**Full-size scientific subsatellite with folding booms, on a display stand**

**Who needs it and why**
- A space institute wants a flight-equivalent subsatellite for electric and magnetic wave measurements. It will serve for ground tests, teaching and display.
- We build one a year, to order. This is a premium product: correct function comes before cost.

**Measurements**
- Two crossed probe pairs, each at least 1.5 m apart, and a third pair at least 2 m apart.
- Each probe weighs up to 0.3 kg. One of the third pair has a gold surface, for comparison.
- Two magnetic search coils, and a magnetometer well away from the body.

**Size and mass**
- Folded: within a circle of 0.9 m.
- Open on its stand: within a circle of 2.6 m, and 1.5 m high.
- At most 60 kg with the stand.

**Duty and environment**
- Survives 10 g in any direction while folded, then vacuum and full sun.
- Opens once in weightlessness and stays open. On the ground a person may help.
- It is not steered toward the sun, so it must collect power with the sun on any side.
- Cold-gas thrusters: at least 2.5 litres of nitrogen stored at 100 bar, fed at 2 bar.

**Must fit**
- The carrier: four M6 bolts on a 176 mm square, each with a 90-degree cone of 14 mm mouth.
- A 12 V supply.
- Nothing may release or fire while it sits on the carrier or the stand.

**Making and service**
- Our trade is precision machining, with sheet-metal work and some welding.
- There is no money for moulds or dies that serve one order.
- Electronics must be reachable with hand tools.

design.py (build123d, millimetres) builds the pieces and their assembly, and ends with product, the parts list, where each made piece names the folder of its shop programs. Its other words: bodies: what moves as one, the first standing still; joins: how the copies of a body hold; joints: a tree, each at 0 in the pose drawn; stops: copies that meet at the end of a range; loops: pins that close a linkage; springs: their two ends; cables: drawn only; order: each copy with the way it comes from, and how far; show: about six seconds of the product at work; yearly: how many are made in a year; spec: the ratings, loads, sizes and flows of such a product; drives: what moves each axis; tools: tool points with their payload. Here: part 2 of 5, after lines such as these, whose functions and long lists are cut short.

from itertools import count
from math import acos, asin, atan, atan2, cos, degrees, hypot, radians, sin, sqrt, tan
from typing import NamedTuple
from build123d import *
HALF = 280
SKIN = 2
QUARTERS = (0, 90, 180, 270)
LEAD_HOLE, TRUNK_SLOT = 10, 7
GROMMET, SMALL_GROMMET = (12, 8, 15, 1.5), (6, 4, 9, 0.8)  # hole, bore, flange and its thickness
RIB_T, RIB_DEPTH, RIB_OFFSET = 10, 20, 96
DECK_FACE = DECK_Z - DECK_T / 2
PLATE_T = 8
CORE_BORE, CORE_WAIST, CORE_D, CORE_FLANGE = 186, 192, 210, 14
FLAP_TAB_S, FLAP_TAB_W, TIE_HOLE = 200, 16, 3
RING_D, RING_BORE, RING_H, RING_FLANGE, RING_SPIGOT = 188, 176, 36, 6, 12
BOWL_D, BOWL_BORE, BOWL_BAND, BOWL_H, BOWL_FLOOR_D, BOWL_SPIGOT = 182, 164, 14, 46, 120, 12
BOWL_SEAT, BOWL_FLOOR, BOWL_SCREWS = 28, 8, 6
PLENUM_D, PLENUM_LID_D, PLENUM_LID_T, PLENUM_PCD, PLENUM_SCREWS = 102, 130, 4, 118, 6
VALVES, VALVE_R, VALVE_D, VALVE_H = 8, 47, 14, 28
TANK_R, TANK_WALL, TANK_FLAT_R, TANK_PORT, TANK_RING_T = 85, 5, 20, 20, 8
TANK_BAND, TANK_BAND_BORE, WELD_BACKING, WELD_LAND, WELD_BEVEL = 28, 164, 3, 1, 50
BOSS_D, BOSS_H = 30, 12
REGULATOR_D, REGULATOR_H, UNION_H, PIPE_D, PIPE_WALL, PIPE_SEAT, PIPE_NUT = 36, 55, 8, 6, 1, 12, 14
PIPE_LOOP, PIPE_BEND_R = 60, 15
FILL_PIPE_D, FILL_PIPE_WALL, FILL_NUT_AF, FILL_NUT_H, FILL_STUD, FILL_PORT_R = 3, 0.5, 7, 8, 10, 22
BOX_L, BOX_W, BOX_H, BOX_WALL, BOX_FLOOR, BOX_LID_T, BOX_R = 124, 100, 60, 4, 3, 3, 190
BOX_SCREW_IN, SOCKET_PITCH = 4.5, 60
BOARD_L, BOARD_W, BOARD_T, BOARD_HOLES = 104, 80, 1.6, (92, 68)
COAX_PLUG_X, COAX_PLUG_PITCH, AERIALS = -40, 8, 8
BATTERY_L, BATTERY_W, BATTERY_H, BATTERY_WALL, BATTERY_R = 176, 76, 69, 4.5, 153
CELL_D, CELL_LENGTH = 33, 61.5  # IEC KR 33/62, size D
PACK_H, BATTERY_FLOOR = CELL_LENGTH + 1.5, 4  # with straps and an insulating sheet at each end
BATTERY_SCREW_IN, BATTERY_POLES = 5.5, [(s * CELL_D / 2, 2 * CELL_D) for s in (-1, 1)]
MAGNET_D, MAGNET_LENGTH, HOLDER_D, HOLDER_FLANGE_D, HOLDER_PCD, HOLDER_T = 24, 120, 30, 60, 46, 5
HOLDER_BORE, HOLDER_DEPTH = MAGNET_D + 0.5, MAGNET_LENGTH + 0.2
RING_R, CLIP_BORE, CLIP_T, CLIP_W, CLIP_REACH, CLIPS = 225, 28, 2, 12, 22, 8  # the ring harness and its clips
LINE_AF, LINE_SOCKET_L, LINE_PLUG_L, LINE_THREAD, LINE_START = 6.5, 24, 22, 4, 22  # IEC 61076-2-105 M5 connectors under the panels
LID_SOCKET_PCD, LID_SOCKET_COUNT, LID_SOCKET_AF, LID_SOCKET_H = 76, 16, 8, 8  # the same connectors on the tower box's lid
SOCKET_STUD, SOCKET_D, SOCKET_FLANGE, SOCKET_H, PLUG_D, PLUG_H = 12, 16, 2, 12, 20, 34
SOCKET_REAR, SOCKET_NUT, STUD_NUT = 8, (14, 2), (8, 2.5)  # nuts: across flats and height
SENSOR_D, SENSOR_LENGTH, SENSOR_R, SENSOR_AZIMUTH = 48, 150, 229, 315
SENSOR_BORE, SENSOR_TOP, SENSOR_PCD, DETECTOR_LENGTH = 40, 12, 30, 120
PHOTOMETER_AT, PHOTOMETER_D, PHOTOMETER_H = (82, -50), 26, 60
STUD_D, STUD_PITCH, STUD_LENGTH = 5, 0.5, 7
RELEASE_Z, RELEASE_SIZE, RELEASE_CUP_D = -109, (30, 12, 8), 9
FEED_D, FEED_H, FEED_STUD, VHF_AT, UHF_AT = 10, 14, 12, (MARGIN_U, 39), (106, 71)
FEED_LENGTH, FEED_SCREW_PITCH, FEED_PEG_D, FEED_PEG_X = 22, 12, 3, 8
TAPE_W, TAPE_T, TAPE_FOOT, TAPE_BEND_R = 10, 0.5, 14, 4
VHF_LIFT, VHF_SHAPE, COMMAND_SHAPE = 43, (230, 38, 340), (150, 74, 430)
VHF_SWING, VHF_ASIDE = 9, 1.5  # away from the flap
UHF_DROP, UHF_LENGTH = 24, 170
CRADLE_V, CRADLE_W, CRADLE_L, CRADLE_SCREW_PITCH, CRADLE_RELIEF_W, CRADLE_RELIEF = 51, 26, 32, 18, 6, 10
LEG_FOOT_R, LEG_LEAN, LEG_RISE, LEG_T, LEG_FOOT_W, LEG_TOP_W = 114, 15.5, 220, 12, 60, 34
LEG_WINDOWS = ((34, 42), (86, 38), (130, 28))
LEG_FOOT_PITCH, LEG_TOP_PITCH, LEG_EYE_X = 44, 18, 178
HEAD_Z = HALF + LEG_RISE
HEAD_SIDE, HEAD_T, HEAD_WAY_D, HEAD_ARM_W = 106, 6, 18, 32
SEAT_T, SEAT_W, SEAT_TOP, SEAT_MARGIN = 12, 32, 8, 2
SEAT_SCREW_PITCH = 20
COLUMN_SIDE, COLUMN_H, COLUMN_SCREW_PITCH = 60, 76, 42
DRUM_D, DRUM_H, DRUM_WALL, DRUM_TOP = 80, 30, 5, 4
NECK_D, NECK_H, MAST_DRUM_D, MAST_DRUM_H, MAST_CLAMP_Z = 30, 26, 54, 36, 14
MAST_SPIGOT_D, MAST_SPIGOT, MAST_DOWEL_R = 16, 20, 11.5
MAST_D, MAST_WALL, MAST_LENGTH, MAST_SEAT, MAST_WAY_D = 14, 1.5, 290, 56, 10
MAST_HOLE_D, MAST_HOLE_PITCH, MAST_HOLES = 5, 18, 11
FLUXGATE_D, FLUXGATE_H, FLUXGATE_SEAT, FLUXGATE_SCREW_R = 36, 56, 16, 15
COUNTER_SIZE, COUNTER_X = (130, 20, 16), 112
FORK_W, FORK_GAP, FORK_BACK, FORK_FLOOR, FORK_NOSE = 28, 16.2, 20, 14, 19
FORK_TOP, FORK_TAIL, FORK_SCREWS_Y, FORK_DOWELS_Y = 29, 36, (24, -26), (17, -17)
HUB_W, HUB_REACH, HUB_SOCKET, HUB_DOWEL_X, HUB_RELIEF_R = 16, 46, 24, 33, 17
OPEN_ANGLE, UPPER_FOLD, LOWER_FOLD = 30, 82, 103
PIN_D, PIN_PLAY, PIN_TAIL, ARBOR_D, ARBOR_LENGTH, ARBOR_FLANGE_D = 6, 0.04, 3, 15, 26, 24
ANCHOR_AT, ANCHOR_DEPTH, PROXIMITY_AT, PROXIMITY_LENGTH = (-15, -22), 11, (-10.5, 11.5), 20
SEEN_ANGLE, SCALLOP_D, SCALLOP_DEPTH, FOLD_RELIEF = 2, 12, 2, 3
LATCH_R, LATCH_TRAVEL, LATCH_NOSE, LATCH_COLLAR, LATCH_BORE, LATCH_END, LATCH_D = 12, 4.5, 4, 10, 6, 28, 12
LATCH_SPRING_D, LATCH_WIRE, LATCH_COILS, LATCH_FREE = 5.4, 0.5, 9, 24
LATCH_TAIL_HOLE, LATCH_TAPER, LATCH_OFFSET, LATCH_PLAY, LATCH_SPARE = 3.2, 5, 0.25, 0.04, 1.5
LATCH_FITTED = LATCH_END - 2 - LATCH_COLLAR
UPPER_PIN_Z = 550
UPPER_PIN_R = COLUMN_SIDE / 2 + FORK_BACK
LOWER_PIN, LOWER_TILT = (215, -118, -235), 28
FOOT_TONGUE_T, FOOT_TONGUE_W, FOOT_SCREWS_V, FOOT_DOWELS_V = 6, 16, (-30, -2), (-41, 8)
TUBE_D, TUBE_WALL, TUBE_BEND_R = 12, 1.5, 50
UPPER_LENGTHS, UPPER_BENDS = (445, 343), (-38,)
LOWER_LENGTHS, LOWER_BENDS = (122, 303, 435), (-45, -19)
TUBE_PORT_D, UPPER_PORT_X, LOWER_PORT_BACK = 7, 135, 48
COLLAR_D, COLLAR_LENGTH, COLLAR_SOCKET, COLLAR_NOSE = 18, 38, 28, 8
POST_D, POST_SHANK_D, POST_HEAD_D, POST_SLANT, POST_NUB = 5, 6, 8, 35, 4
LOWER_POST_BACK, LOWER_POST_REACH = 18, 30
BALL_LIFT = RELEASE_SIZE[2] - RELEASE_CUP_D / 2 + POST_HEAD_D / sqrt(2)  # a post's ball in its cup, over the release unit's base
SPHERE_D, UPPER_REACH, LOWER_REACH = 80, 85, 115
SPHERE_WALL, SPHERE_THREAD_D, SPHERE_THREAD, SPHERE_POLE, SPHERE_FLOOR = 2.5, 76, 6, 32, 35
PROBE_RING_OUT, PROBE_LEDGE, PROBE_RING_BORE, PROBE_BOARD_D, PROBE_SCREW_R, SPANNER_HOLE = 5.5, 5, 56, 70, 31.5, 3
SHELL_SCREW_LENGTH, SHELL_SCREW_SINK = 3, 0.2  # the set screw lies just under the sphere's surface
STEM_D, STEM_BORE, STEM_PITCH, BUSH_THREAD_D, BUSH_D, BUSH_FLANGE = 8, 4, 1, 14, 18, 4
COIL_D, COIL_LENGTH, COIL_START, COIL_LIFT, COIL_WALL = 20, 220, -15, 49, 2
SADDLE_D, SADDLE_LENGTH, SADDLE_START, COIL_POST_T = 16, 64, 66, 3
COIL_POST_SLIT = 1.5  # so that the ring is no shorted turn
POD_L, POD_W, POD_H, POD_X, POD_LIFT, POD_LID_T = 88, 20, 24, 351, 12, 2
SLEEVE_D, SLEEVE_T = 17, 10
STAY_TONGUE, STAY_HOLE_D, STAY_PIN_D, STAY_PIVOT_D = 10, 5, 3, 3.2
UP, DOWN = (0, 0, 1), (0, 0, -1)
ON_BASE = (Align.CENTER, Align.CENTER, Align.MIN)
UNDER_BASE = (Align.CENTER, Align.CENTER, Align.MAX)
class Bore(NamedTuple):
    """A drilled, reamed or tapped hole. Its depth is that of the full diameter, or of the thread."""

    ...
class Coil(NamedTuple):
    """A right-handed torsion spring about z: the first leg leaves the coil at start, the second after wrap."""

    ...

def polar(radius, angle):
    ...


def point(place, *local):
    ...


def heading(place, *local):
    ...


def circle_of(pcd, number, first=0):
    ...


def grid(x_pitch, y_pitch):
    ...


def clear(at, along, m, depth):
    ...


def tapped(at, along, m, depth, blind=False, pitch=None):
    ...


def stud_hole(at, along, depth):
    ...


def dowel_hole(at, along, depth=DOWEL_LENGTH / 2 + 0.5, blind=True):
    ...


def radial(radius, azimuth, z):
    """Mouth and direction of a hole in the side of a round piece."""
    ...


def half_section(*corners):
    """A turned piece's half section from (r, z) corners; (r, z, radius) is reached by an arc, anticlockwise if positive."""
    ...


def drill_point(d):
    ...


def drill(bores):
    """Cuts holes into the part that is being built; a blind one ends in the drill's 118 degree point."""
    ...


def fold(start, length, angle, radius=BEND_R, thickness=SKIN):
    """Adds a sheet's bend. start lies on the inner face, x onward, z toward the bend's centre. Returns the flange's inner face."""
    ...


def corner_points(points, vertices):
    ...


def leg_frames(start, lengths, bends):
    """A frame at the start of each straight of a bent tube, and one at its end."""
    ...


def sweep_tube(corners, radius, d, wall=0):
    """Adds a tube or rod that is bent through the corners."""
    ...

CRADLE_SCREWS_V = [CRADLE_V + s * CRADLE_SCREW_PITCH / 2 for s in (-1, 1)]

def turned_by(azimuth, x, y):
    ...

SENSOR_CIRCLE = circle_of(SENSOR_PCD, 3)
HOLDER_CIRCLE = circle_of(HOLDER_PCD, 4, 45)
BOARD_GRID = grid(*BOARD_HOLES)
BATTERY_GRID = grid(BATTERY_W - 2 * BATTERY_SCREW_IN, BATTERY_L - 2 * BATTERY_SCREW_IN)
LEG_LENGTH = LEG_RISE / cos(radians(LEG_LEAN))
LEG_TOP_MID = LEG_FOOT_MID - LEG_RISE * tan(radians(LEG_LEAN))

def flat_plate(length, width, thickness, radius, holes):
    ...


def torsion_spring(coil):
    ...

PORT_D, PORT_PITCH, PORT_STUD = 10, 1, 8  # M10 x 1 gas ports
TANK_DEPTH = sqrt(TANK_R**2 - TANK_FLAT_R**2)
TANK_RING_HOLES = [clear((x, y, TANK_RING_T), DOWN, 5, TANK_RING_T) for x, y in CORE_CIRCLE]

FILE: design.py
def make_tank_ring():
    """Each half slips over a backing lip and stands on a narrow land; the bevel is filled by a butt weld through the whole wall."""
    middle, outer, rim, lip = TANK_RING_T / 2, TANK_R + TANK_WALL, TANK_BAND / 2, TANK_R - 0.2
    land = TANK_R + WELD_LAND
    half = [(CORE_D / 2, middle), (outer, middle), (outer, rim - (outer - land) * tan(radians(WELD_BEVEL))), (land, rim), (lip, rim),
            (lip, rim + WELD_BACKING - 0.5), (lip - 0.5, rim + WELD_BACKING), (TANK_BAND_BORE / 2, rim + WELD_BACKING)]
    with BuildPart() as ring:
        revolve(half_section(*[(r, middle - z) for r, z in reversed(half)], *[(r, middle + z) for r, z in half]), Axis.Z)
        drill(TANK_RING_HOLES)
    return ring.part


BOSS_PORT = tapped((0, 0, BOSS_H), DOWN, PORT_D, BOSS_H + TANK_WALL, pitch=PORT_PITCH)


def make_tank_boss():
    spigot = TANK_PORT / 2 - 0.15
    with BuildPart() as boss:
        revolve(half_section((0, -TANK_WALL), (spigot - 0.5, -TANK_WALL), (spigot, 0.5 - TANK_WALL), (spigot, 0), (BOSS_D / 2, 0),
                             (BOSS_D / 2, BOSS_H), (0, BOSS_H)), Axis.Z)
        drill([BOSS_PORT])
    return boss.part


def straight_tube(d, wall, length, holes=()):
    with BuildPart() as tube:
        with BuildSketch():
            Circle(d / 2)
            Circle(d / 2 - wall, mode=Mode.SUBTRACT)
        extrude(amount=length)
        if holes:
            drill(holes)
    return tube.part


UNION_Z = TANK_RING_T / 2 - DECK_FACE - TANK_BAND / 2 - TANK_DEPTH - TANK_WALL - BOSS_H
REGULATOR_Z = PLENUM_LID_T - BOWL_SEAT - RING_H - HALF
PIPE_RISE = UNION_Z - UNION_H - REGULATOR_Z - REGULATOR_H - 2 * (PIPE_NUT - PIPE_SEAT)
PIPE_CORNERS = [Vector(), *[Vector(x * PIPE_LOOP, y * PIPE_LOOP, PIPE_RISE / 2) for x, y in ((0, 0), (1, 0), (1, 1), (0, 1), (0, 0))], Vector(0, 0, PIPE_RISE)]
FILL_PORT_Z = BOWL_SEAT - PLENUM_LID_T - BOWL_BAND / 2
FILL_PIPE_LENGTH = BOWL_D / 2 - FILL_STUD - FILL_PORT_R


def make_gas_pipe():
    """Its level loop is set by hand to the tank's union. What then remains, 0.6 mm sideways and 1 mm lengthwise at most, costs 125 MPa."""
    middle = (PIPE_CORNERS[2] + PIPE_CORNERS[3]) / 2
    with BuildPart() as pipe:
        for corners in ([*PIPE_CORNERS[:3], middle], [middle, *PIPE_CORNERS[3:]]):
            sweep_tube(corners, PIPE_BEND_R, PIPE_D, PIPE_WALL)
    return pipe.part


def make_fill_pipe():
    return straight_tube(FILL_PIPE_D, FILL_PIPE_WALL, FILL_PIPE_LENGTH)


def fill_nut(seat, passage):
    """Adds the compression nut of the fill pipe on a seat, and the passage behind it."""
    with BuildSketch(seat) as nut:
        RegularPolygon(FILL_NUT_AF / 2, 6, major_radius=False)
        Circle(FILL_PIPE_D / 2, mode=Mode.SUBTRACT)
    extrude(nut.sketch, FILL_NUT_H)
    drill([Bore(tuple(seat.origin), tuple(-seat.z_dir), FILL_PIPE_D - 2 * FILL_PIPE_WALL, passage)])


def gas_fitting(body_d, body_h, fill_port=False):
    """A bought fitting with a port stud below and a compression nut for the pipe above."""
    with BuildPart() as fitting:
        Cylinder(PORT_D / 2, PORT_STUD, align=UNDER_BASE)
        Cylinder(body_d / 2, body_h, align=ON_BASE)
        with BuildSketch(Plane.XY.offset(body_h)):
            RegularPolygon(PIPE_NUT / 2, 6, major_radius=False)
        extrude(amount=PIPE_NUT)
        if fill_port:
            seat = Plane((FILL_PORT_R, 0, FILL_PORT_Z), z_dir=(1, 0, 0))
            with BuildSketch(seat):
                Circle(PORT_D / 2)
            extrude(amount=-FILL_PORT_R)
            fill_nut(seat, FILL_PORT_R)
        with Locations((0, 0, body_h + PIPE_NUT)):
            Hole(PIPE_D / 2, PIPE_SEAT)
            Hole(PIPE_D / 2 - PIPE_WALL)
    return fitting.part


def make_regulator():
    return gas_fitting(REGULATOR_D, REGULATOR_H, fill_port=True)


def make_pipe_union():
    return gas_fitting(15, UNION_H)


def make_pressure_sensor():
    with BuildPart() as sensor:
        Cylinder(PORT_D / 2, PORT_STUD, align=UNDER_BASE)
        Cylinder(11, 24, align=ON_BASE)
    return sensor.part


def make_thruster_valve():
    with BuildPart() as valve:
        revolve(half_section((1, -7), (3, -7), (3, 0), (VALVE_D / 2, 0), (VALVE_D / 2, VALVE_H), (3, VALVE_H), (2.5, VALVE_H + 2),
                             (4.5, VALVE_H + 8), (3.8, VALVE_H + 8), (1, VALVE_H + 1)), Axis.Z)
    return valve.part


def make_fill_valve():
    with BuildPart() as valve:
        Cylinder(PORT_D / 2, FILL_STUD, align=UNDER_BASE)
        Cylinder(6.5, 30, align=ON_BASE)
        with BuildSketch(Plane.XY.offset(4)):
            RegularPolygon(8, 6, major_radius=False)
        extrude(amount=8)
        with BuildSketch(Plane((0, 0, 23), z_dir=(1, 0, 0))):
            Circle(5)
        extrude(amount=24)
        with BuildSketch(Plane((24, 0, 23), z_dir=(1, 0, 0))):
            RegularPolygon(7, 6, major_radius=False)
        extrude(amount=16)
        fill_nut(Plane((0, 0, -FILL_STUD), z_dir=DOWN), 2 * FILL_STUD)
    return valve.part


# Equipment

BOX_LID_GRID = grid(BOX_L - 2 * BOX_SCREW_IN, BOX_W - 2 * BOX_SCREW_IN)
BOX_HOLES = [*[tapped((x, y, BOX_H), DOWN, 3, 8, True) for x, y in BOX_LID_GRID], *[clear((x, y, BOX_FLOOR), DOWN, 3, BOX_FLOOR) for x, y in BOARD_GRID]]
BOX_LID_SCREW_HOLES = [clear((x, y, 0), DOWN, 3, BOX_LID_T) for x, y in BOX_LID_GRID]
BOX_SOCKET_HOLES = [Bore((s * SOCKET_PITCH / 2, 0, 0), DOWN, SOCKET_STUD + 0.3, BOX_LID_T) for s in (-1, 1)]
BOX_LID_HOLES = BOX_LID_SCREW_HOLES + BOX_SOCKET_HOLES
TOWER_SOCKET_HOLE = BOX_SOCKET_HOLES[0]._replace(at=(0, 0, 0))
LID_SOCKET_HOLES = [Bore((x, y, 0), DOWN, STUD_D + 0.2, BOX_LID_T) for x, y in circle_of(LID_SOCKET_PCD, LID_SOCKET_COUNT, 180 / LID_SOCKET_COUNT)]


def housing(length, width, height, wall, floor, radius, holes):
    with BuildPart() as box:
        with BuildSketch():
            RectangleRounded(length, width, 3)
        extrude(amount=height)
        with BuildSketch(Plane.XY.offset(floor)):
            RectangleRounded(length - 2 * wall, width - 2 * wall, radius)
        extrude(amount=height, mode=Mode.SUBTRACT)
        drill(holes)
    return box.part


def make_box():
    return housing(BOX_L, BOX_W, BOX_H, BOX_WALL, BOX_FLOOR, 11, BOX_HOLES)


def make_box_lid():
    return flat_plate(BOX_L, BOX_W, BOX_LID_T, 3, BOX_LID_HOLES)


def make_tower_lid():
    """Everything on the tower has its own socket here. The one in the middle takes the harness from the body."""
    return flat_plate(BOX_L, BOX_W, BOX_LID_T, 3, [*BOX_LID_SCREW_HOLES, TOWER_SOCKET_HOLE, *LID_SOCKET_HOLES])


def bare_board(outline, holes, hole_d):
    with BuildPart() as board:
        extrude(outline, BOARD_T)
        with Locations(*holes):
            Hole(hole_d / 2)
    return board.part


def make_box_board():
    return bare_board(RectangleRounded(BOARD_L, BOARD_W, 6), BOARD_GRID, 3.2)


BATTERY_FOOT_HOLES = [tapped((x, y, 0), UP, 4, 9.5, True) for x, y in BATTERY_GRID]
BATTERY_HOLES = [*BATTERY_FOOT_HOLES, *[tapped((x, y, BATTERY_H), DOWN, 3, 8, True) for x, y in BATTERY_GRID]]
BATTERY_LID_SCREW_HOLES = [clear((x, y, 0), DOWN, 3, SKIN) for x, y in BATTERY_GRID]
BATTERY_LID_HOLES = [*BATTERY_LID_SCREW_HOLES, *[Bore((x, y, 0), DOWN, SMALL_GROMMET[0], SKIN) for x, y in BATTERY_POLES]]


def make_battery_case():
    return housing(BATTERY_W, BATTERY_L, BATTERY_H, BATTERY_WALL, BATTERY_FLOOR, CELL_D / 2, BATTERY_HOLES)


def make_battery_lid():
    return flat_plate(BATTERY_W, BATTERY_L, SKIN, 3, BATTERY_LID_HOLES)


def make_battery_pack():
    with BuildPart() as pack:
        with BuildSketch():
            with GridLocations(CELL_D, CELL_D, 2, 5):
                Circle(CELL_D / 2 - 0.1)
            Rectangle(CELL_D, 4 * CELL_D)
        extrude(amount=PACK_H)
    return pack.part


HOLDER_HOLES = [clear((x, y, HOLDER_T), DOWN, 4, HOLDER_T) for x, y in HOLDER_CIRCLE]


def make_magnet_holder():
    bore, top = HOLDER_BORE / 2, HOLDER_DEPTH
    with BuildPart() as holder:
        revolve(half_section((bore, 0), (HOLDER_FLANGE_D / 2, 0), (HOLDER_FLANGE_D / 2, HOLDER_T), (HOLDER_D / 2, HOLDER_T), (HOLDER_D / 2, top + 3),
                             (HOLDER_D / 2 - 1, top + 4), (0, top + 4), (0, top), (bore, top)), Axis.Z)
        drill(HOLDER_HOLES)
    return holder.part


def make_magnet():
    with BuildPart() as magnet:
        Cylinder(MAGNET_D / 2, MAGNET_LENGTH, align=ON_BASE)
    return magnet.part


COVER_THREAD_D, COVER_THREAD, COVER_T = 42, 8, 6
SENSOR_HOLES = [*[tapped((x, y, 0), DOWN, 4, SENSOR_TOP) for x, y in SENSOR_CIRCLE], Bore((0, 0, 0), DOWN, LEAD_HOLE, SENSOR_TOP)]


def make_sensor_housing():
    bore, thread, mouth = SENSOR_BORE / 2, COVER_THREAD_D / 2, -SENSOR_LENGTH
    with BuildPart() as body:
        revolve(half_section((thread, mouth), (SENSOR_D / 2, mouth), (SENSOR_D / 2, 0), (0, 0), (0, -SENSOR_TOP), (bore, -SENSOR_TOP),
                             (bore, mouth + COVER_THREAD + 3), (thread, mouth + COVER_THREAD + 3)), Axis.Z)
        drill(SENSOR_HOLES)
    return body.part


def threaded_end(d, pitch, length, way=1):
    """Corners of an outer thread that runs from a shoulder at z = 0: its relief, the thread and its chamfer."""
    root = d / 2 - 0.7 * pitch
    return [(root, 0), (root, way * 2 * pitch), (d / 2, way * 2 * pitch), (d / 2, way * (length - 0.7 * pitch)), (root, way * length)]


def make_sensor_cover():
    rim = SENSOR_D / 2 + 1
    with BuildPart() as cover:
        revolve(half_section((0, -COVER_T), (rim, -COVER_T), (rim, 0), *threaded_end(COVER_THREAD_D, 1, COVER_THREAD), (0, COVER_THREAD)), Axis.Z)
    return cover.part


def make_plasma_detector():
    with BuildPart() as detector:
        Cylinder(SENSOR_BORE / 2 - 0.1, DETECTOR_LENGTH, align=UNDER_BASE)
    return detector.part


def make_socket():
    with BuildPart() as socket:
        Cylinder(SOCKET_STUD / 2, SOCKET_REAR, align=UNDER_BASE)
        Cylinder(SOCKET_D / 2, SOCKET_FLANGE + SOCKET_H, align=ON_BASE)
        with BuildSketch():
            RegularPolygon(9.5, 6, major_radius=False)
        extrude(amount=SOCKET_FLANGE)
        with Locations((0, 0, SOCKET_FLANGE + SOCKET_H)):
            Hole(6.5, 7)
    return socket.part


def plug(height):
    with BuildPart() as shell:
        Cylinder(PLUG_D / 2, height, align=ON_BASE)
        chamfer(shell.edges().filter_by(GeomType.CIRCLE), 1)
        Cylinder(SOCKET_D / 2, SOCKET_H, align=ON_BASE, mode=Mode.SUBTRACT)
    return shell.part


def make_plug():
    return plug(PLUG_H)


def make_safety_plug():
    return plug(SOCKET_H + 5)


def make_line_socket():
    """Its leads leave at z = 0."""
    with BuildPart() as socket:
        with BuildSketch():
            RegularPolygon(LINE_AF / 2, 6, major_radius=False, rotation=30)
        extrude(amount=LINE_SOCKET_L)
        with Locations((0, 0, LINE_SOCKET_L)):
            Hole(STUD_D / 2, LINE_THREAD + 1)
    return socket.part


def make_lid_socket():
    with BuildPart() as socket:
        with BuildSketch():
            RegularPolygon(LID_SOCKET_AF / 2, 6, major_radius=False)
        extrude(amount=LID_SOCKET_H)
        Cylinder(STUD_D / 2, STUD_LENGTH, align=UNDER_BASE)
        with Locations((0, 0, LID_SOCKET_H)):
            Hole(STUD_D / 2, LINE_THREAD + 1)
    return socket.part


def make_line_plug():
    with BuildPart() as shell:
        Cylinder(LINE_AF / 2 - 0.25, LINE_PLUG_L, align=ON_BASE)
        Cylinder(STUD_D / 2, LINE_THREAD, align=UNDER_BASE)
    return shell.part


def make_harness_clip():
    """Its foot lies on z = 0, with the screw at the origin."""
    with BuildPart() as clip:
        with BuildSketch(Plane.XZ):
            with Locations((-CLIP_REACH, 0)):
                Rectangle(CLIP_REACH + CLIP_W / 2, CLIP_T, align=Align.MIN)
            with Locations((-CLIP_REACH, CLIP_BORE / 2 + CLIP_T)):
                Circle(CLIP_BORE / 2 + CLIP_T)
                Circle(CLIP_BORE / 2, mode=Mode.SUBTRACT)
        extrude(amount=CLIP_W / 2, both=True)
        drill([clear((0, 0, CLIP_T), DOWN, 4, CLIP_T)])
    return clip.part


def studded(d, height, stud=STUD_LENGTH, window=0):
    """A small bought unit on a hollow stud."""
    with BuildPart() as unit:
        Cylinder(d / 2, height, align=ON_BASE)
        chamfer(unit.edges().sort_by(Axis.Z)[-1], 1)
        Cylinder(STUD_D / 2, stud, align=UNDER_BASE)
        if window:
            with Locations((0, 0, height)):
                Hole(window / 2, 2)
    return unit.part


def make_photometer():
    return studded(PHOTOMETER_D, PHOTOMETER_H, PLATE_T + 2, 16)


def make_sun_sensor():
    return studded(18, 22, window=10)


def make_feed_post():
    with BuildPart() as post:
        Cylinder(FEED_D / 2, FEED_H, align=ON_BASE)
        Cylinder(STUD_D / 2, FEED_STUD, align=UNDER_BASE)
        with Locations((0, 0, FEED_H)):
            Hole(1.5, 8)
    return post.part


FEED_SCREW_HOLES = [tapped((s * FEED_SCREW_PITCH / 2, 0, FEED_H), DOWN, 3, 8) for s in (-1, 1)]


def make_feed_block():
    """A peg keeps it from turning on its stud, and two screws keep the tape from turning on it."""
    with BuildPart() as block:
        with BuildSketch():
            SlotOverall(FEED_LENGTH, FEED_D)
        extrude(amount=FEED_H)
        Cylinder(STUD_D / 2, STUD_LENGTH, align=UNDER_BASE)
        with Locations((FEED_PEG_X, 0)):
            Cylinder(FEED_PEG_D / 2, SKIN, align=UNDER_BASE)
        drill(FEED_SCREW_HOLES)
    return block.part


def make_release_unit():
    """The steel cup in its face takes a post's ball."""
    with BuildPart() as unit:
        Box(*RELEASE_SIZE, align=ON_BASE)
        chamfer(unit.edges().filter_by(Axis.Y).group_by(Axis.Z)[-1], 3)
        Cylinder(STUD_D / 2, STUD_LENGTH, align=UNDER_BASE)
        with Locations((0, 0, RELEASE_SIZE[2])):
            Cone(0, RELEASE_CUP_D / 2, RELEASE_CUP_D / 2, align=UNDER_BASE, mode=Mode.SUBTRACT)
    return unit.part


CRADLE_LIFT = LOWER_PIN[0] + polar(LOWER_LENGTHS[0], LOWER_FOLD - LOWER_TILT - OPEN_ANGLE)[0] - HALF  # the folded tube's axis, over the skin
CRADLE_VEE = TUBE_D / sqrt(2)
CRADLE_RIB_X = -LOWER_PIN[1] - RIB_OFFSET
CRADLE_SCREW_HOLES = [clear((CRADLE_RIB_X, v - CRADLE_V, FOOT_TONGUE_T), DOWN, 4, FOOT_TONGUE_T) for v in CRADLE_SCREWS_V]
CRADLE_STUD_HOLE = tapped((0, CRADLE_L / 2, RELEASE_SIZE[1] / 2 + 0.5), (0, -1, 0), STUD_D, STUD_LENGTH + 1, True, STUD_PITCH)
CRADLE_LEAD_HOLE = Bore((0, -CRADLE_L / 2, CRADLE_STUD_HOLE.at[2]), (0, 1, 0), 4, CRADLE_L - CRADLE_STUD_HOLE.depth)


def make_cradle():
    """A folded lower boom is tied into its vee, with the leads in the groove below. Its tongue reaches under the panel to the rib."""
    with BuildPart() as cradle:
        with BuildSketch(Plane.XZ):
            Rectangle(CRADLE_W, CRADLE_LIFT, align=(Align.CENTER, Align.MIN))
            Rectangle(CRADLE_RIB_X + FOOT_TONGUE_W / 2, FOOT_TONGUE_T, align=Align.MIN)
            with Locations((0, CRADLE_LIFT)):
                Rectangle(TUBE_D, TUBE_D, rotation=45, mode=Mode.SUBTRACT)
                Rectangle(CRADLE_RELIEF_W, 2 * CRADLE_RELIEF, mode=Mode.SUBTRACT)
        extrude(amount=CRADLE_L / 2, both=True)
        drill([*CRADLE_SCREW_HOLES, CRADLE_STUD_HOLE, CRADLE_LEAD_HOLE])
    return cradle.part


def make_particle_counter():
    with BuildPart() as counter:
        Box(*COUNTER_SIZE, align=ON_BASE)
        fillet(counter.edges().filter_by(Axis.X).group_by(Axis.Z)[-1], 8)
    return counter.part


def make_proximity_switch():
    with BuildPart() as switch:
        Cylinder(STUD_D / 2, PROXIMITY_LENGTH, align=ON_BASE)
    return switch.part


COAX_PLUGS = [(COAX_PLUG_X, COAX_PLUG_PITCH * (k - (AERIALS - 1) / 2)) for k in range(AERIALS)]
TAPE_HOLE = clear((0, 0, TAPE_T), DOWN, 3, TAPE_T)
TAPE_ON_BLOCK = Pos(0, VHF_ASIDE, FEED_H) * Rot(0, 0, VHF_SWING)
KEYED_TAPE_HOLES = [clear((*turned_by(-VHF_SWING, b.at[0], -VHF_ASIDE), TAPE_T), DOWN, 3, TAPE_T) for b in FEED_SCREW_HOLES]


def tape_run(plane, length, tip, eye=False):
    """Adds a straight of an aerial's tape; the last one has a round tip."""
    with BuildSketch(plane) as run:
        Rectangle(length, TAPE_W, align=(Align.MIN, Align.CENTER))
        if tip:
            fillet(run.vertices().group_by(Axis.X)[-1], 0.4 * TAPE_W)
        if eye:
            with Locations((length - TAPE_W / 2, 0)):
                Circle(TIE_HOLE / 2, mode=Mode.SUBTRACT)
    extrude(run.sketch, -TAPE_T)


def tape(foot, holes, lift, straight, droop=None):
    """An aerial's tape: its foot, a bend, and the curve (radius, angle, straight) in which it hangs."""
    with BuildPart() as strip:
        with BuildSketch():
            Rectangle(foot, TAPE_W)
        extrude(amount=TAPE_T)
        onward = fold(Plane((foot / 2, 0, TAPE_T), x_dir=(1, 0, 0), z_dir=UP), TAPE_W, lift, TAPE_BEND_R, TAPE_T)
        tape_run(onward, straight, not droop)
        if droop:
            radius, angle, length = droop
            onward = fold(Plane(onward.location * Pos(straight, 0, -TAPE_T) * Rot(180, 0, 0)), TAPE_W, angle, radius, TAPE_T)
            tape_run(onward, length, True, eye=True)
        drill(holes)
    return strip.part


def make_vhf_aerial():
    return tape(FEED_LENGTH, KEYED_TAPE_HOLES, VHF_LIFT, 10, VHF_SHAPE)


def make_command_aerial():
    return tape(FEED_LENGTH, KEYED_TAPE_HOLES, VHF_LIFT, 10, COMMAND_SHAPE)


def make_uhf_aerial():
    return tape(TAPE_FOOT, [TAPE_HOLE], UHF_DROP, UHF_LENGTH)


# Tower and mast

LEG_UP = (cos(radians(LEG_LEAN)), 0, sin(radians(LEG_LEAN)))
LEG_MITRE = LEG_T * tan(radians(LEG_LEAN))
LEG_HOLES = [
    *[tapped((LEG_MITRE / 2, s * LEG_FOOT_PITCH / 2, -LEG_T / 2), LEG_UP, 4, 9.5, True) for s in (-1, 1)],
    *[tapped((LEG_LENGTH + LEG_MITRE / 2, s * LEG_TOP_PITCH / 2, -LEG_T / 2), tuple(-Vector(LEG_UP)), 4, 7.5, True) for s in (-1, 1)],
    tapped((LEG_EYE_X, 0, 0), DOWN, 5, LEG_T),
]


def make_tower_leg():
    """The leg runs along x, with its outer face on z = 0."""
    end = LEG_LENGTH + LEG_MITRE
    with BuildPart() as leg:
        with BuildSketch():
            Polygon((0, -LEG_FOOT_W / 2), (end, -LEG_TOP_W / 2), (end, LEG_TOP_W / 2), (0, LEG_FOOT_W / 2), align=None)
            for x, d in LEG_WINDOWS:
                with Locations((x, 0)):
                    Circle(d / 2, mode=Mode.SUBTRACT)
        extrude(amount=-LEG_T)
        split(bisect_by=Plane((0, 0, 0), z_dir=LEG_UP), keep=Keep.TOP)
        split(bisect_by=Plane((LEG_LENGTH, 0, 0), z_dir=LEG_UP), keep=Keep.BOTTOM)
        drill(LEG_HOLES)
    return leg.part


# Folded, a lower boom reaches up beside the tower, and its post's ball lies in a release unit on an arm of the tower's head.
COLUMN_Z = HEAD_Z + HEAD_T
LOWER_HINGE = Pos(*LOWER_PIN) * Rot(-90, 0, 0) * Rot(0, 0, LOWER_TILT)
FOLDED_END = leg_frames(LOWER_HINGE * Rot(0, 0, OPEN_ANGLE - LOWER_FOLD), LOWER_LENGTHS, LOWER_BENDS)[-1]
FOLDED_BALL = point(FOLDED_END, -LOWER_POST_BACK, -LOWER_POST_REACH, 0)
SEAT_AT, SEAT_CUP_Z = Vector(FOLDED_BALL.X - BALL_LIFT - SEAT_T / 2, FOLDED_BALL.Y), FOLDED_BALL.Z - COLUMN_Z
SEAT_SCREW_HOLES = [tapped((0, s * SEAT_SCREW_PITCH / 2, 0), UP, 4, 11.5, True) for s in (-1, 1)]
SEAT_STUD_HOLE = stud_hole((SEAT_T / 2, 0, SEAT_CUP_Z), (-1, 0, 0), SEAT_T)

def make_seat_block():
    """Tied here and in its cradle, a lower boom rings at 35 Hz. At 10 g its probe sways 2 mm, and pulls at the tie with 30 N."""
    with BuildPart() as block:
        Box(SEAT_T, SEAT_W, SEAT_CUP_Z + SEAT_TOP, align=ON_BASE)
        drill([*SEAT_SCREW_HOLES, SEAT_STUD_HOLE])
    return block.part


COLUMN_GRID = grid(COLUMN_SCREW_PITCH, COLUMN_SCREW_PITCH)
HEAD_LEG_HOLES = [clear((*turned_by(a, LEG_TOP_MID, s * LEG_TOP_PITCH / 2), HEAD_T), DOWN, 4, HEAD_T) for a in QUARTERS for s in (-1, 1)]
HEAD_HOLES = [
    *HEAD_LEG_HOLES,
    *[clear((x, y, HEAD_T), DOWN, 4, HEAD_T) for x, y in COLUMN_GRID],
    *[clear((*turned_by(a, SEAT_AT.X, SEAT_AT.Y + b.at[1]), HEAD_T), DOWN, 4, HEAD_T) for a in QUARTERS[::2] for b in SEAT_SCREW_HOLES],
    Bore((0, 0, HEAD_T), DOWN, HEAD_WAY_D, HEAD_T),
]


def make_tower_head():
    """Two arms run out between the upper booms, to the seats of the lower ones."""
    corner, pad = (HEAD_SIDE / 2, LEG_TOP_W / 2 + 2), (SEAT_T / 2 + SEAT_MARGIN, SEAT_W / 2 + SEAT_MARGIN)
    root = [sum(corner) / 2 + s * HEAD_ARM_W / sqrt(8) for s in (-1, 1)]
    tip = [(SEAT_AT.X + sx * pad[0], SEAT_AT.Y + sy * pad[1]) for sx, sy in ((-1, -1), (1, -1), (1, 1))]
    arm = [(root[0], -root[1]), *tip, (root[1], -root[0])]
    with BuildPart() as head:
        with BuildSketch() as outline:
            Rectangle(HEAD_SIDE, HEAD_SIDE)
            chamfer(outline.vertices(), corner[0] - corner[1])
            for s in (1, -1):
                Polygon(*[(s * u, s * v) for u, v in arm], align=None)
            fillet(corner_points([(s * u, s * v) for s in (1, -1) for u, v in (arm[0], arm[-1])], outline.vertices()), 6)
        extrude(amount=HEAD_T)
        drill(HEAD_HOLES)
    return head.part


COLUMN_HOLES = [
    Bore((0, 0, COLUMN_H), DOWN, MAST_SPIGOT_D, COLUMN_H),
    dowel_hole((0, MAST_DOWEL_R, COLUMN_H), DOWN),
    *[tapped((x, y, 0), UP, 4, 11.5, True) for x, y in COLUMN_GRID],
    *[tapped(*radial(COLUMN_SIDE / 2, a, UPPER_PIN_Z - COLUMN_Z + y), 4, 11.5, True) for a in QUARTERS for y in FORK_SCREWS_Y],
    *[dowel_hole(*radial(COLUMN_SIDE / 2, a, UPPER_PIN_Z - COLUMN_Z + y)) for a in QUARTERS for y in FORK_DOWELS_Y],
]


def make_hinge_column():
    with BuildPart() as column:
        Box(COLUMN_SIDE, COLUMN_SIDE, COLUMN_H, align=ON_BASE)
        drill(COLUMN_HOLES)
    return column.part


DRUM_SCREW_HOLES = [clear((x, y, -DRUM_TOP), UP, 4, DRUM_TOP) for x, y in COLUMN_GRID]


def make_tower_drum():
    rim, way = DRUM_D / 2, HEAD_WAY_D / 2
    with BuildPart() as drum:
        revolve(half_section((rim - DRUM_WALL, -DRUM_H), (rim, -DRUM_H), (rim, 0), (way, 0), (way, -DRUM_TOP), (rim - DRUM_WALL, -DRUM_TOP)), Axis.Z)
        drill(DRUM_SCREW_HOLES)
    return drum.part


MAST_FOOT_H = NECK_H + MAST_DRUM_H
MAST_CLAMP_HOLES = [tapped(*radial(NECK_D / 2, a, MAST_CLAMP_Z), 4, NECK_D / 2 - 5) for a in (0, 180)]
MAST_FOOT_HOLES = [*MAST_CLAMP_HOLES, dowel_hole((0, MAST_DOWEL_R, 0), UP)]


def make_mast_foot():
    way, seat, drum, spigot = MAST_WAY_D / 2, MAST_D / 2 + 0.05, MAST_DRUM_D / 2, MAST_SPIGOT_D / 2 - 0.05
    with BuildPart() as foot:
        revolve(half_section((way, -MAST_SPIGOT), (spigot - 1, -MAST_SPIGOT), (spigot, 1 - MAST_SPIGOT), (spigot, 0), (NECK_D / 2, 0),
                             (NECK_D / 2, NECK_H), (drum, NECK_H),
                             (drum, MAST_FOOT_H - 1), (drum - 1, MAST_FOOT_H), (seat, MAST_FOOT_H), (seat, MAST_FOOT_H - MAST_SEAT),
                             (way, MAST_FOOT_H - MAST_SEAT)), Axis.Z)
        drill(MAST_FOOT_HOLES)
    return foot.part


MAST_ROW = [Bore((0, -MAST_D / 2, MAST_SEAT + MAST_HOLE_PITCH * (k + 1)), (0, 1, 0), MAST_HOLE_D, MAST_D) for k in range(MAST_HOLES)]
MAST_KEY_HOLES = [  # one screw of the foot and the fluxgate's screw enter these, and so set the fluxgate's axes
    Bore(*radial(MAST_D / 2, 0, z), d + 0.1, 2 * MAST_WALL) for d, z in ((4, MAST_CLAMP_Z - MAST_FOOT_H + MAST_SEAT), (3, MAST_LENGTH - FLUXGATE_SEAT / 2))
]


def make_mast():
    return straight_tube(MAST_D, MAST_WALL, MAST_LENGTH, MAST_ROW + MAST_KEY_HOLES)


FLUXGATE_SCREW_HOLE = tapped(*radial(FLUXGATE_SCREW_R, 0, FLUXGATE_SEAT / 2), 3, FLUXGATE_SCREW_R - MAST_D / 2 + 0.5)


def make_fluxgate():
    with BuildPart() as sensor:
        Cylinder(FLUXGATE_D / 2, FLUXGATE_H, align=ON_BASE)
        fillet(sensor.edges().filter_by(GeomType.CIRCLE), 4)
        Cylinder(MAST_D / 2 + 0.05, FLUXGATE_SEAT, align=ON_BASE, mode=Mode.SUBTRACT)
        drill([FLUXGATE_SCREW_HOLE, Bore(*radial(FLUXGATE_D / 2, 0, FLUXGATE_SEAT / 2), 6, FLUXGATE_D / 2 - FLUXGATE_SCREW_R)])
    return sensor.part


# Boom hinge

CHEEK = (FORK_W - FORK_GAP) / 2
LATCH_THREAD_D = 10
FORK_SCREW_HOLES = [clear((-FORK_FLOOR, y, 0), (-1, 0, 0), 4, FORK_BACK - FORK_FLOOR) for y in FORK_SCREWS_Y]
FORK_DOWEL_HOLES = [dowel_hole((-FORK_FLOOR, y, 0), (-1, 0, 0), FORK_BACK - FORK_FLOOR, False) for y in FORK_DOWELS_Y]
LATCH_THREAD_HOLE = tapped((LATCH_R, 0, -FORK_W / 2), UP, LATCH_THREAD_D, CHEEK, pitch=1)
ANCHOR_HOLE = Bore((*ANCHOR_AT, FORK_W / 2), DOWN, 4, ANCHOR_DEPTH, True)  # it ends above the lower screw's hole and seat
FORK_HOLES = [
    *FORK_SCREW_HOLES,
    *FORK_DOWEL_HOLES,
    Bore((0, 0, -FORK_W / 2), UP, PIN_D, FORK_W, reamed=True),
    LATCH_THREAD_HOLE,
    stud_hole((*PROXIMITY_AT, -FORK_W / 2), UP, CHEEK),
    ANCHOR_HOLE,
]


def tangent_point(point, radius, hand):
    return polar(radius, degrees(atan2(point[1], point[0]) + hand * acos(radius / hypot(*point))))


def make_fork():
    top, tail = (-FORK_FLOOR + 4, FORK_TOP), (-FORK_FLOOR + 4, -FORK_TAIL)
    with BuildPart() as fork:
        with BuildSketch():
            Circle(FORK_NOSE)
            Polygon((-FORK_BACK, -FORK_TAIL), tail, tangent_point(tail, FORK_NOSE, 1), tangent_point(top, FORK_NOSE, -1), top, (-FORK_BACK, FORK_TOP),
                    align=None)
        extrude(amount=FORK_W / 2, both=True)
        with Locations((-FORK_FLOOR, 0, 0)):
            Box(2 * FORK_TAIL, 3 * FORK_TAIL, FORK_GAP, align=(Align.MIN, Align.CENTER, Align.CENTER), mode=Mode.SUBTRACT)
        drill(FORK_HOLES)
    return fork.part


TUBE_START = HUB_REACH - HUB_SOCKET
HUB_DOWEL_HOLE = Bore((HUB_DOWEL_X, 0, HUB_W / 2), DOWN, 3, HUB_W)
HUB_SOCKET_HOLE = Bore((HUB_REACH, 0, 0), (-1, 0, 0), TUBE_D + 0.1, HUB_SOCKET, True)
HUB_HOLES = [
    HUB_SOCKET_HOLE,
    HUB_DOWEL_HOLE,
    Bore((0, 0, HUB_W / 2), DOWN, PIN_D, HUB_W, reamed=True),
    Bore((*polar(LATCH_R, -OPEN_ANGLE - degrees(LATCH_OFFSET / LATCH_R)), HUB_W / 2), DOWN, LATCH_BORE, HUB_W, reamed=True),
]
PROXIMITY_R, PROXIMITY_ANGLE = hypot(*PROXIMITY_AT), degrees(atan2(PROXIMITY_AT[1], PROXIMITY_AT[0]))
SCALLOP_ANGLE = PROXIMITY_ANGLE - OPEN_ANGLE + SEEN_ANGLE + 2 * degrees(asin(SCALLOP_D / 4 / PROXIMITY_R))
HUB_SCALLOP = Bore((*polar(PROXIMITY_R, SCALLOP_ANGLE), -HUB_W / 2), UP, SCALLOP_D, SCALLOP_DEPTH)


def make_hub():
    """The boom points along x. A flat meets the fork's floor when open. The scallop keeps its side from the sensor until the latch's nose is in."""
    neck = sqrt(FORK_NOSE**2 - HUB_W**2 / 4)
    with BuildPart() as hub:
        with BuildSketch() as outline:
            Circle(FORK_NOSE + 10)
            for angle in (180 - OPEN_ANGLE, 180 - OPEN_ANGLE + LOWER_FOLD + FOLD_RELIEF):
                with Locations(Rot(0, 0, angle) * Pos(FORK_FLOOR, 0)):
                    Rectangle(HUB_REACH, 2 * HUB_REACH, align=(Align.MIN, Align.CENTER), mode=Mode.SUBTRACT)
            fillet(outline.vertices().sort_by_distance((0, 0, 0))[0], HUB_RELIEF_R)
            Circle(FORK_NOSE, mode=Mode.INTERSECT)
            Rectangle(HUB_REACH, HUB_W, align=(Align.MIN, Align.CENTER))
            fillet(corner_points([(neck, HUB_W / 2), (neck, -HUB_W / 2)], outline.vertices()), 5.5)
        extrude(amount=HUB_W / 2, both=True)
        drill([*HUB_HOLES, HUB_SCALLOP])
    return hub.part


PIN_CLIP_Z = -FORK_W / 2 - 0.1
PIN_GROOVE_D, PIN_GROOVE_W = 5, 0.8


def make_hinge_pin():
    """Its head is the arbor of the spring."""
    r, tip, head, rim = (PIN_D - PIN_PLAY) / 2, -FORK_W / 2 - PIN_TAIL, FORK_W / 2, FORK_W / 2 + ARBOR_LENGTH
    with BuildPart() as pin:
        revolve(half_section((0, tip), (r - 0.5, tip), (r, tip + 0.5), (r, PIN_CLIP_Z - PIN_GROOVE_W), (PIN_GROOVE_D / 2, PIN_CLIP_Z - PIN_GROOVE_W),
                             (PIN_GROOVE_D / 2, PIN_CLIP_Z), (r, PIN_CLIP_Z), (r, head), (ARBOR_D / 2 - 0.5, head), (ARBOR_D / 2, head + 0.5),
                             (ARBOR_D / 2, rim),
                             (ARBOR_FLANGE_D / 2, rim), (ARBOR_FLANGE_D / 2, rim + 2), (0, rim + 2)), Axis.Z)
    return pin.part


def boom_coil(radius=9.5, wire=2, pitch=2.3, turns=9, legs=(34, 28), preload=80):
    """One leg presses on the hub's dowel, the other on the fork's: 0.37 N m open, 0.74 on a folded upper boom, 0.84 on a lower one."""
    first = OPEN_ANGLE - degrees(asin((radius + wire / 2 + 1.5) / HUB_DOWEL_X))
    second = degrees(atan2(ANCHOR_AT[1], ANCHOR_AT[0]) + asin((radius + wire / 2 + 2) / hypot(*ANCHOR_AT)))
    return Coil(radius, wire, pitch, first + 90, (second - first - 180) % 360 + 360 * turns, legs, preload)


BOOM_COIL = boom_coil()
BOOM_COIL_Z = FORK_W / 2 + 3


def make_boom_spring():
    return torsion_spring(BOOM_COIL)


LATCH_SHOULDER = (FORK_W - HUB_W) / 2


def make_latch_barrel():
    """z is measured from the hub's side."""
    thread = [(r, z + LATCH_SHOULDER) for r, z in threaded_end(LATCH_THREAD_D, 1, LATCH_SHOULDER - 0.5, -1)]
    with BuildPart() as barrel:
        revolve(half_section((LATCH_BORE / 2, 0.5), *thread[::-1], (LATCH_D / 2, LATCH_SHOULDER), (LATCH_D / 2, LATCH_END), (LATCH_TAIL_HOLE / 2, LATCH_END),
                             (LATCH_TAIL_HOLE / 2, LATCH_END - 2), (LATCH_BORE / 2, LATCH_END - 2)), Axis.Z)
    return barrel.part


KNOB_H = 6.9  # DIN 466 M3
LATCH_TAIL = LATCH_END + LATCH_SPARE + 7


def make_latch_pin():
    """It rides on the hub's side until its hole comes by. The hole lags, so the self-locking taper wedges the hub against its stop."""
    slope, mouth, collar = tan(radians(LATCH_TAPER)), LATCH_BORE / 2 - LATCH_OFFSET, (LATCH_BORE - LATCH_PLAY) / 2
    tip, guide = mouth - (LATCH_NOSE - 0.3) * slope, LATCH_END - 2 - LATCH_TRAVEL
    with BuildPart() as pin:
        revolve(half_section((0, -LATCH_NOSE), (tip - 0.3, -LATCH_NOSE), (tip, 0.3 - LATCH_NOSE), (collar, (collar - mouth) / slope),
                             (collar, LATCH_COLLAR), (2, LATCH_COLLAR),
                             (2, guide), (1.5, guide), (1.5, LATCH_TAIL - 0.4), (1.1, LATCH_TAIL), (0, LATCH_TAIL)), Axis.Z)
    return pin.part


def make_latch_spring():
    return straight_tube(LATCH_SPRING_D, LATCH_WIRE, LATCH_FITTED)


FOOT_WEDGE = 45 - LOWER_TILT
FOOT_SOLE = HALF - (LOWER_PIN[0] - LOWER_PIN[2]) / sqrt(2)
LOWER_PIN_V = (LOWER_PIN[0] + LOWER_PIN[2]) / sqrt(2)
FOOT_SCREW_HOLES = [clear((FOOT_SOLE + FOOT_TONGUE_T, LOWER_PIN_V - v, -LOWER_PIN[1] - RIB_OFFSET), (-1, 0, 0), 4, FOOT_TONGUE_T) for v in FOOT_SCREWS_V]
FOOT_DOWEL_HOLES = [dowel_hole((FOOT_SOLE + FOOT_TONGUE_T, LOWER_PIN_V - v, -LOWER_PIN[1] - RIB_OFFSET), (-1, 0, 0), FOOT_TONGUE_T, False)
                    for v in FOOT_DOWELS_V]
FOOT_HOLES = [
    *FOOT_SCREW_HOLES,
    *FOOT_DOWEL_HOLES,
    *[dowel_hole((*turned_by(-FOOT_WEDGE, -FORK_BACK, y), 0), (*polar(-1, -FOOT_WEDGE), 0)) for y in FORK_DOWELS_Y],
    *[tapped((*turned_by(-FOOT_WEDGE, -FORK_BACK, y), 0), (*polar(-1, -FOOT_WEDGE), 0), 4, 11.5 if y > 0 else 13, y > 0) for y in FORK_SCREWS_Y],
]


def make_boom_foot():
    """A wedge under a lower fork, with a tongue that reaches under the panel to the rib. x is square to the skin."""
    low, high = turned_by(-FOOT_WEDGE, -FORK_BACK, -FORK_TAIL), turned_by(-FOOT_WEDGE, -FORK_BACK, FORK_TOP)
    heel = high[1] + (high[0] - FOOT_SOLE) * tan(radians(FOOT_WEDGE))
    with BuildPart() as foot:
        with BuildSketch():
            Polygon((FOOT_SOLE, low[1]), low, high, (FOOT_SOLE, heel), align=None)
        extrude(amount=FORK_W / 2, both=True)
        with Locations((FOOT_SOLE, low[1], FORK_W / 2)):
            Box(FOOT_TONGUE_T, high[1] - low[1], FOOT_TONGUE_W, align=Align.MIN)
        drill(FOOT_HOLES)
    return foot.part


# Booms: the hinge pin runs along z through the origin, and the first straight along x

UPPER_FRAMES = leg_frames(Pos(), UPPER_LENGTHS, UPPER_BENDS)
LOWER_FRAMES = leg_frames(Pos(), LOWER_LENGTHS, LOWER_BENDS)

# A post passes through collar and tube, and so pins them. Its frame lies on the tube's axis, short of the tube's end, with z toward the head.
FOLDED_BEND = Vector(UPPER_PIN_R, UPPER_PIN_Z) + Vector(*polar(UPPER_LENGTHS[0], OPEN_ANGLE - UPPER_FOLD))
POST_DEPTH = FOLDED_BEND.X - HALF - BALL_LIFT  # folded, the ball lies in the release unit's cup
POST_REACH = POST_DEPTH / cos(radians(POST_SLANT))
UPPER_POST_BACK = UPPER_LENGTHS[1] - (FOLDED_BEND.Y - RELEASE_Z) - POST_DEPTH * tan(radians(POST_SLANT))
UPPER_POST = Pos(-UPPER_POST_BACK, 0) * Rot(0, 0, -POST_SLANT) * Rot(90, 0, 0)
LOWER_POST = Pos(-LOWER_POST_BACK, 0) * Rot(90, 0, 0)
UPPER_POST_SEAT, LOWER_POST_SEAT, POST_HOLE_REACH = 10, 8, 14


def post_hole(place):
    return Bore(tuple(point(place, 0, 0, POST_HOLE_REACH)), tuple(heading(place, *DOWN)), POST_D + 0.1, 2 * POST_HOLE_REACH)


TUBE_DOWEL_HOLE = Bore((HUB_DOWEL_X, 0, TUBE_D / 2), DOWN, 3, TUBE_D)
UPPER_BOOM_HOLES = [
    TUBE_DOWEL_HOLE,
    Bore((UPPER_PORT_X, 0, -TUBE_D / 2), UP, TUBE_PORT_D, 4),  # the port lies on the tube's neutral plane
    post_hole(UPPER_FRAMES[-1] * UPPER_POST),
]
LOWER_BOOM_HOLES = [
    TUBE_DOWEL_HOLE,
    Bore(tuple(point(LOWER_FRAMES[-1], -LOWER_PORT_BACK, -TUBE_D / 2, 0)), tuple(heading(LOWER_FRAMES[-1], 0, 1, 0)), TUBE_PORT_D, 4),
    post_hole(LOWER_FRAMES[-1] * LOWER_POST),
]


def boom_corners(frames):
    return [Vector(TUBE_START, 0, 0), *[f.position for f in frames[1:]]]


def boom_tube(frames, holes):
    with BuildPart() as boom:
        sweep_tube(boom_corners(frames), TUBE_BEND_R, TUBE_D, TUBE_WALL)
        drill(holes)
    return boom.part


def make_upper_boom():
    return boom_tube(UPPER_FRAMES, UPPER_BOOM_HOLES)


def make_lower_boom():
    return boom_tube(LOWER_FRAMES, LOWER_BOOM_HOLES)


COLLAR_END = COLLAR_LENGTH - COLLAR_SOCKET
ALONG_X = Rot(0, 90, 0)


def collar_holes(post, seat):
    """The post's hole, and the wider mouth whose cone takes its shoulder."""
    hole = post_hole(ALONG_X.inverse() * post)
    return [hole, hole._replace(d=POST_SHANK_D + 0.1, depth=POST_HOLE_REACH - seat, blind=True)]


UPPER_COLLAR_HOLES, LOWER_COLLAR_HOLES = collar_holes(UPPER_POST, UPPER_POST_SEAT), collar_holes(LOWER_POST, LOWER_POST_SEAT)


def probe_collar(holes):
    """The boom's tube ends at z = 0."""
    socket, rim = TUBE_D / 2 + 0.05, COLLAR_D / 2
    with BuildPart() as collar:
        revolve(half_section((socket, -COLLAR_SOCKET), (rim - 1.5, -COLLAR_SOCKET), (rim, 4 - COLLAR_SOCKET), (rim, COLLAR_END - COLLAR_NOSE),
                             (STEM_D / 2 + 2.5, COLLAR_END), (STEM_D / 2, COLLAR_END), (STEM_D / 2, 0), (socket, 0)), Axis.Z)
        drill(holes)
    return collar.part


def make_probe_collar():
    return probe_collar(UPPER_COLLAR_HOLES)


def make_lower_collar():
    return probe_collar(LOWER_COLLAR_HOLES)


def ball_post(seat, reach, slant=0):
    """A nub behind the collar, a shoulder on its seat, and the ball."""
    end, r, ball, shank = -COLLAR_D / 2 / cos(radians(slant)) - POST_NUB, POST_D / 2, POST_HEAD_D / 2, POST_SHANK_D / 2
    shoulder = [(d / 2, seat - drill_point(POST_SHANK_D + 0.1 - d)) for d in (POST_D, POST_SHANK_D)]
    with BuildPart() as post:
        revolve(half_section((0, end), (r - 0.5, end), (r, end + 0.5), *shoulder, (shank, reach - sqrt(ball**2 - shank**2)), (ball, reach, ball),
                             (0, reach + ball, ball)), Axis.Z)
    return post.part


def make_upper_post():
    """At 10 g a boom with a coil bends its shoulder to 125 MPa."""
    return ball_post(UPPER_POST_SEAT, POST_REACH, POST_SLANT)


def make_lower_post():
    return ball_post(LOWER_POST_SEAT, LOWER_POST_REACH)


# Probe: the sphere's centre is the origin, and z points away from the boom

SPHERE_SEAT = sqrt(SPHERE_D**2 - BUSH_D**2) / 2
SPHERE_BAND = SPHERE_THREAD + 2

# A set screw in the outer half presses in a seat in the ring, and so locks the half's thread.
SHELL_SCREW_AT = radial(SPHERE_D / 2, 0, PROBE_RING_OUT / 2)
SHELL_SCREW_HOLE = tapped(*SHELL_SCREW_AT, 2, (SPHERE_D - SPHERE_THREAD_D) / 2 + 0.5)
SHELL_SEAT_HOLE = clear(*SHELL_SCREW_AT, 2, SHELL_SCREW_SINK + SHELL_SCREW_LENGTH)


def sphere_half(floor, pole, holes=()):
    """The black ones bear graphite paint, which conducts and radiates (0.8) like glassy carbon: in steady sun they stay near 15 C."""
    outer, inner = SPHERE_D / 2, SPHERE_D / 2 - SPHERE_WALL
    with BuildPart() as half:
        revolve(half_section((SPHERE_THREAD_D / 2, 0), (outer, 0), (*pole[0], outer), *pole[1:], (sqrt(inner**2 - floor**2), floor),
                             (sqrt(inner**2 - SPHERE_BAND**2), SPHERE_BAND, -inner), (SPHERE_THREAD_D / 2, SPHERE_BAND)), Axis.Z)
        if holes:
            drill(holes)
    return half.part


def make_inner_half():
    return sphere_half(SPHERE_POLE, [(BUSH_D / 2, SPHERE_SEAT), (BUSH_THREAD_D / 2, SPHERE_SEAT), (BUSH_THREAD_D / 2, SPHERE_POLE)])


def make_outer_half():
    return sphere_half(SPHERE_FLOOR, [(0, SPHERE_D / 2), (0, SPHERE_FLOOR)], [SHELL_SCREW_HOLE])


PROBE_BOARD_Z = PROBE_LEDGE - SPHERE_BAND
PROBE_SCREWS = circle_of(2 * PROBE_SCREW_R, 2)
PROBE_SCREW_HOLES = [tapped((x, y, PROBE_BOARD_Z), DOWN, 2, PROBE_LEDGE) for x, y in PROBE_SCREWS]
PROBE_RING_HOLES = [*PROBE_SCREW_HOLES, *[Bore((x, y, PROBE_BOARD_Z), DOWN, SPANNER_HOLE, PROBE_LEDGE) for x, y in circle_of(2 * PROBE_SCREW_R, 2, 90)]]


def make_probe_ring():
    """A pin spanner tightens it on the step in the inner half, which leaves five turns for the outer half."""
    rim, bore, seat, foot = SPHERE_THREAD_D / 2, PROBE_RING_BORE / 2, PROBE_BOARD_D / 2 + 0.5, -SPHERE_BAND
    with BuildPart() as ring:
        revolve(half_section((bore, foot), (rim - 0.7, foot), (rim, foot + 0.7), (rim, PROBE_RING_OUT - 0.7), (rim - 0.7, PROBE_RING_OUT),
                             (seat, PROBE_RING_OUT), (seat, PROBE_BOARD_Z), (bore, PROBE_BOARD_Z)), Axis.Z)
        drill([*PROBE_RING_HOLES, SHELL_SEAT_HOLE])
    return ring.part


def make_probe_board():
    return bare_board(Circle(PROBE_BOARD_D / 2), PROBE_SCREWS, 2.2)


BUSH_THREAD = 12


def make_probe_bush():
    with BuildPart() as bush:
        revolve(half_section((STEM_D / 2, -BUSH_FLANGE), (BUSH_D / 2, -BUSH_FLANGE), (BUSH_D / 2, 0), *threaded_end(BUSH_THREAD_D, 1, BUSH_THREAD),
                             (STEM_D / 2, BUSH_THREAD)), Axis.Z)
    return bush.part


STEM_START, STEM_SHORT, STEM_THREAD = 2, 27, 17  # it ends so far short of the sphere's centre
UPPER_STEM, LOWER_STEM = (reach - STEM_START - STEM_SHORT for reach in (UPPER_REACH, LOWER_REACH))


def probe_stem(length):
    r = STEM_D / 2
    with BuildPart() as stem:
        revolve(half_section((STEM_BORE / 2, 0), (r - 0.7, 0), (r, 0.7), (r, length - 0.7), (r - 0.7, length), (STEM_BORE / 2, length)), Axis.Z)
    return stem.part


def make_probe_stem():
    return probe_stem(UPPER_STEM)


def make_lower_stem():
    return probe_stem(LOWER_STEM)


# Search coil and its preamplifier pod


def make_coil_sleeve():
    """It does not conduct, so the waves reach the coil."""
    return straight_tube(COIL_D, COIL_WALL, COIL_LENGTH)


def make_coil_core():
    with BuildPart() as core:
        Cylinder(COIL_D / 2 - COIL_WALL - 0.1, COIL_LENGTH, align=ON_BASE)
    return core.part


def make_coil_saddle():
    return straight_tube(SADDLE_D, (SADDLE_D - TUBE_D - 0.1) / 2, SADDLE_LENGTH)


COIL_POST_HOLES = [Bore((0, 0, COIL_POST_T), DOWN, TUBE_D + 0.1, COIL_POST_T), Bore((0, COIL_LIFT, COIL_POST_T), DOWN, COIL_D + 0.1, COIL_POST_T)]


def make_coil_post():
    with BuildPart() as post:
        with BuildSketch():
            Circle(TUBE_D / 2 + COIL_POST_T)
            with Locations((0, COIL_LIFT)):
                Circle(COIL_D / 2 + COIL_POST_T)
            Rectangle(10, COIL_LIFT, align=(Align.CENTER, Align.MIN))
            with Locations((0, COIL_LIFT)):
                Rectangle(COIL_POST_SLIT, COIL_D, align=(Align.CENTER, Align.MIN), mode=Mode.SUBTRACT)
        extrude(amount=COIL_POST_T)
        drill(COIL_POST_HOLES)
    return post.part


def tube_sleeve(reach, holes):
    """A ring on the boom's tube with a tongue toward +y."""
    waist = sqrt(SLEEVE_D**2 - STAY_TONGUE**2) / 2
    with BuildPart() as sleeve:
        with BuildSketch() as outline:
            Circle(SLEEVE_D / 2)
            Rectangle(STAY_TONGUE, reach, align=(Align.CENTER, Align.MIN))
            fillet(corner_points([(s * STAY_TONGUE / 2, waist) for s in (-1, 1)], outline.vertices()), 3.2)
        extrude(amount=SLEEVE_T / 2, both=True)
        drill(holes)
    return sleeve.part


SLEEVE_BORE = Bore((0, 0, SLEEVE_T / 2), DOWN, TUBE_D + 0.1, SLEEVE_T)
POD_RING_HOLES = [SLEEVE_BORE, tapped((0, POD_LIFT, 0), (0, -1, 0), 3, POD_LIFT - 5)]
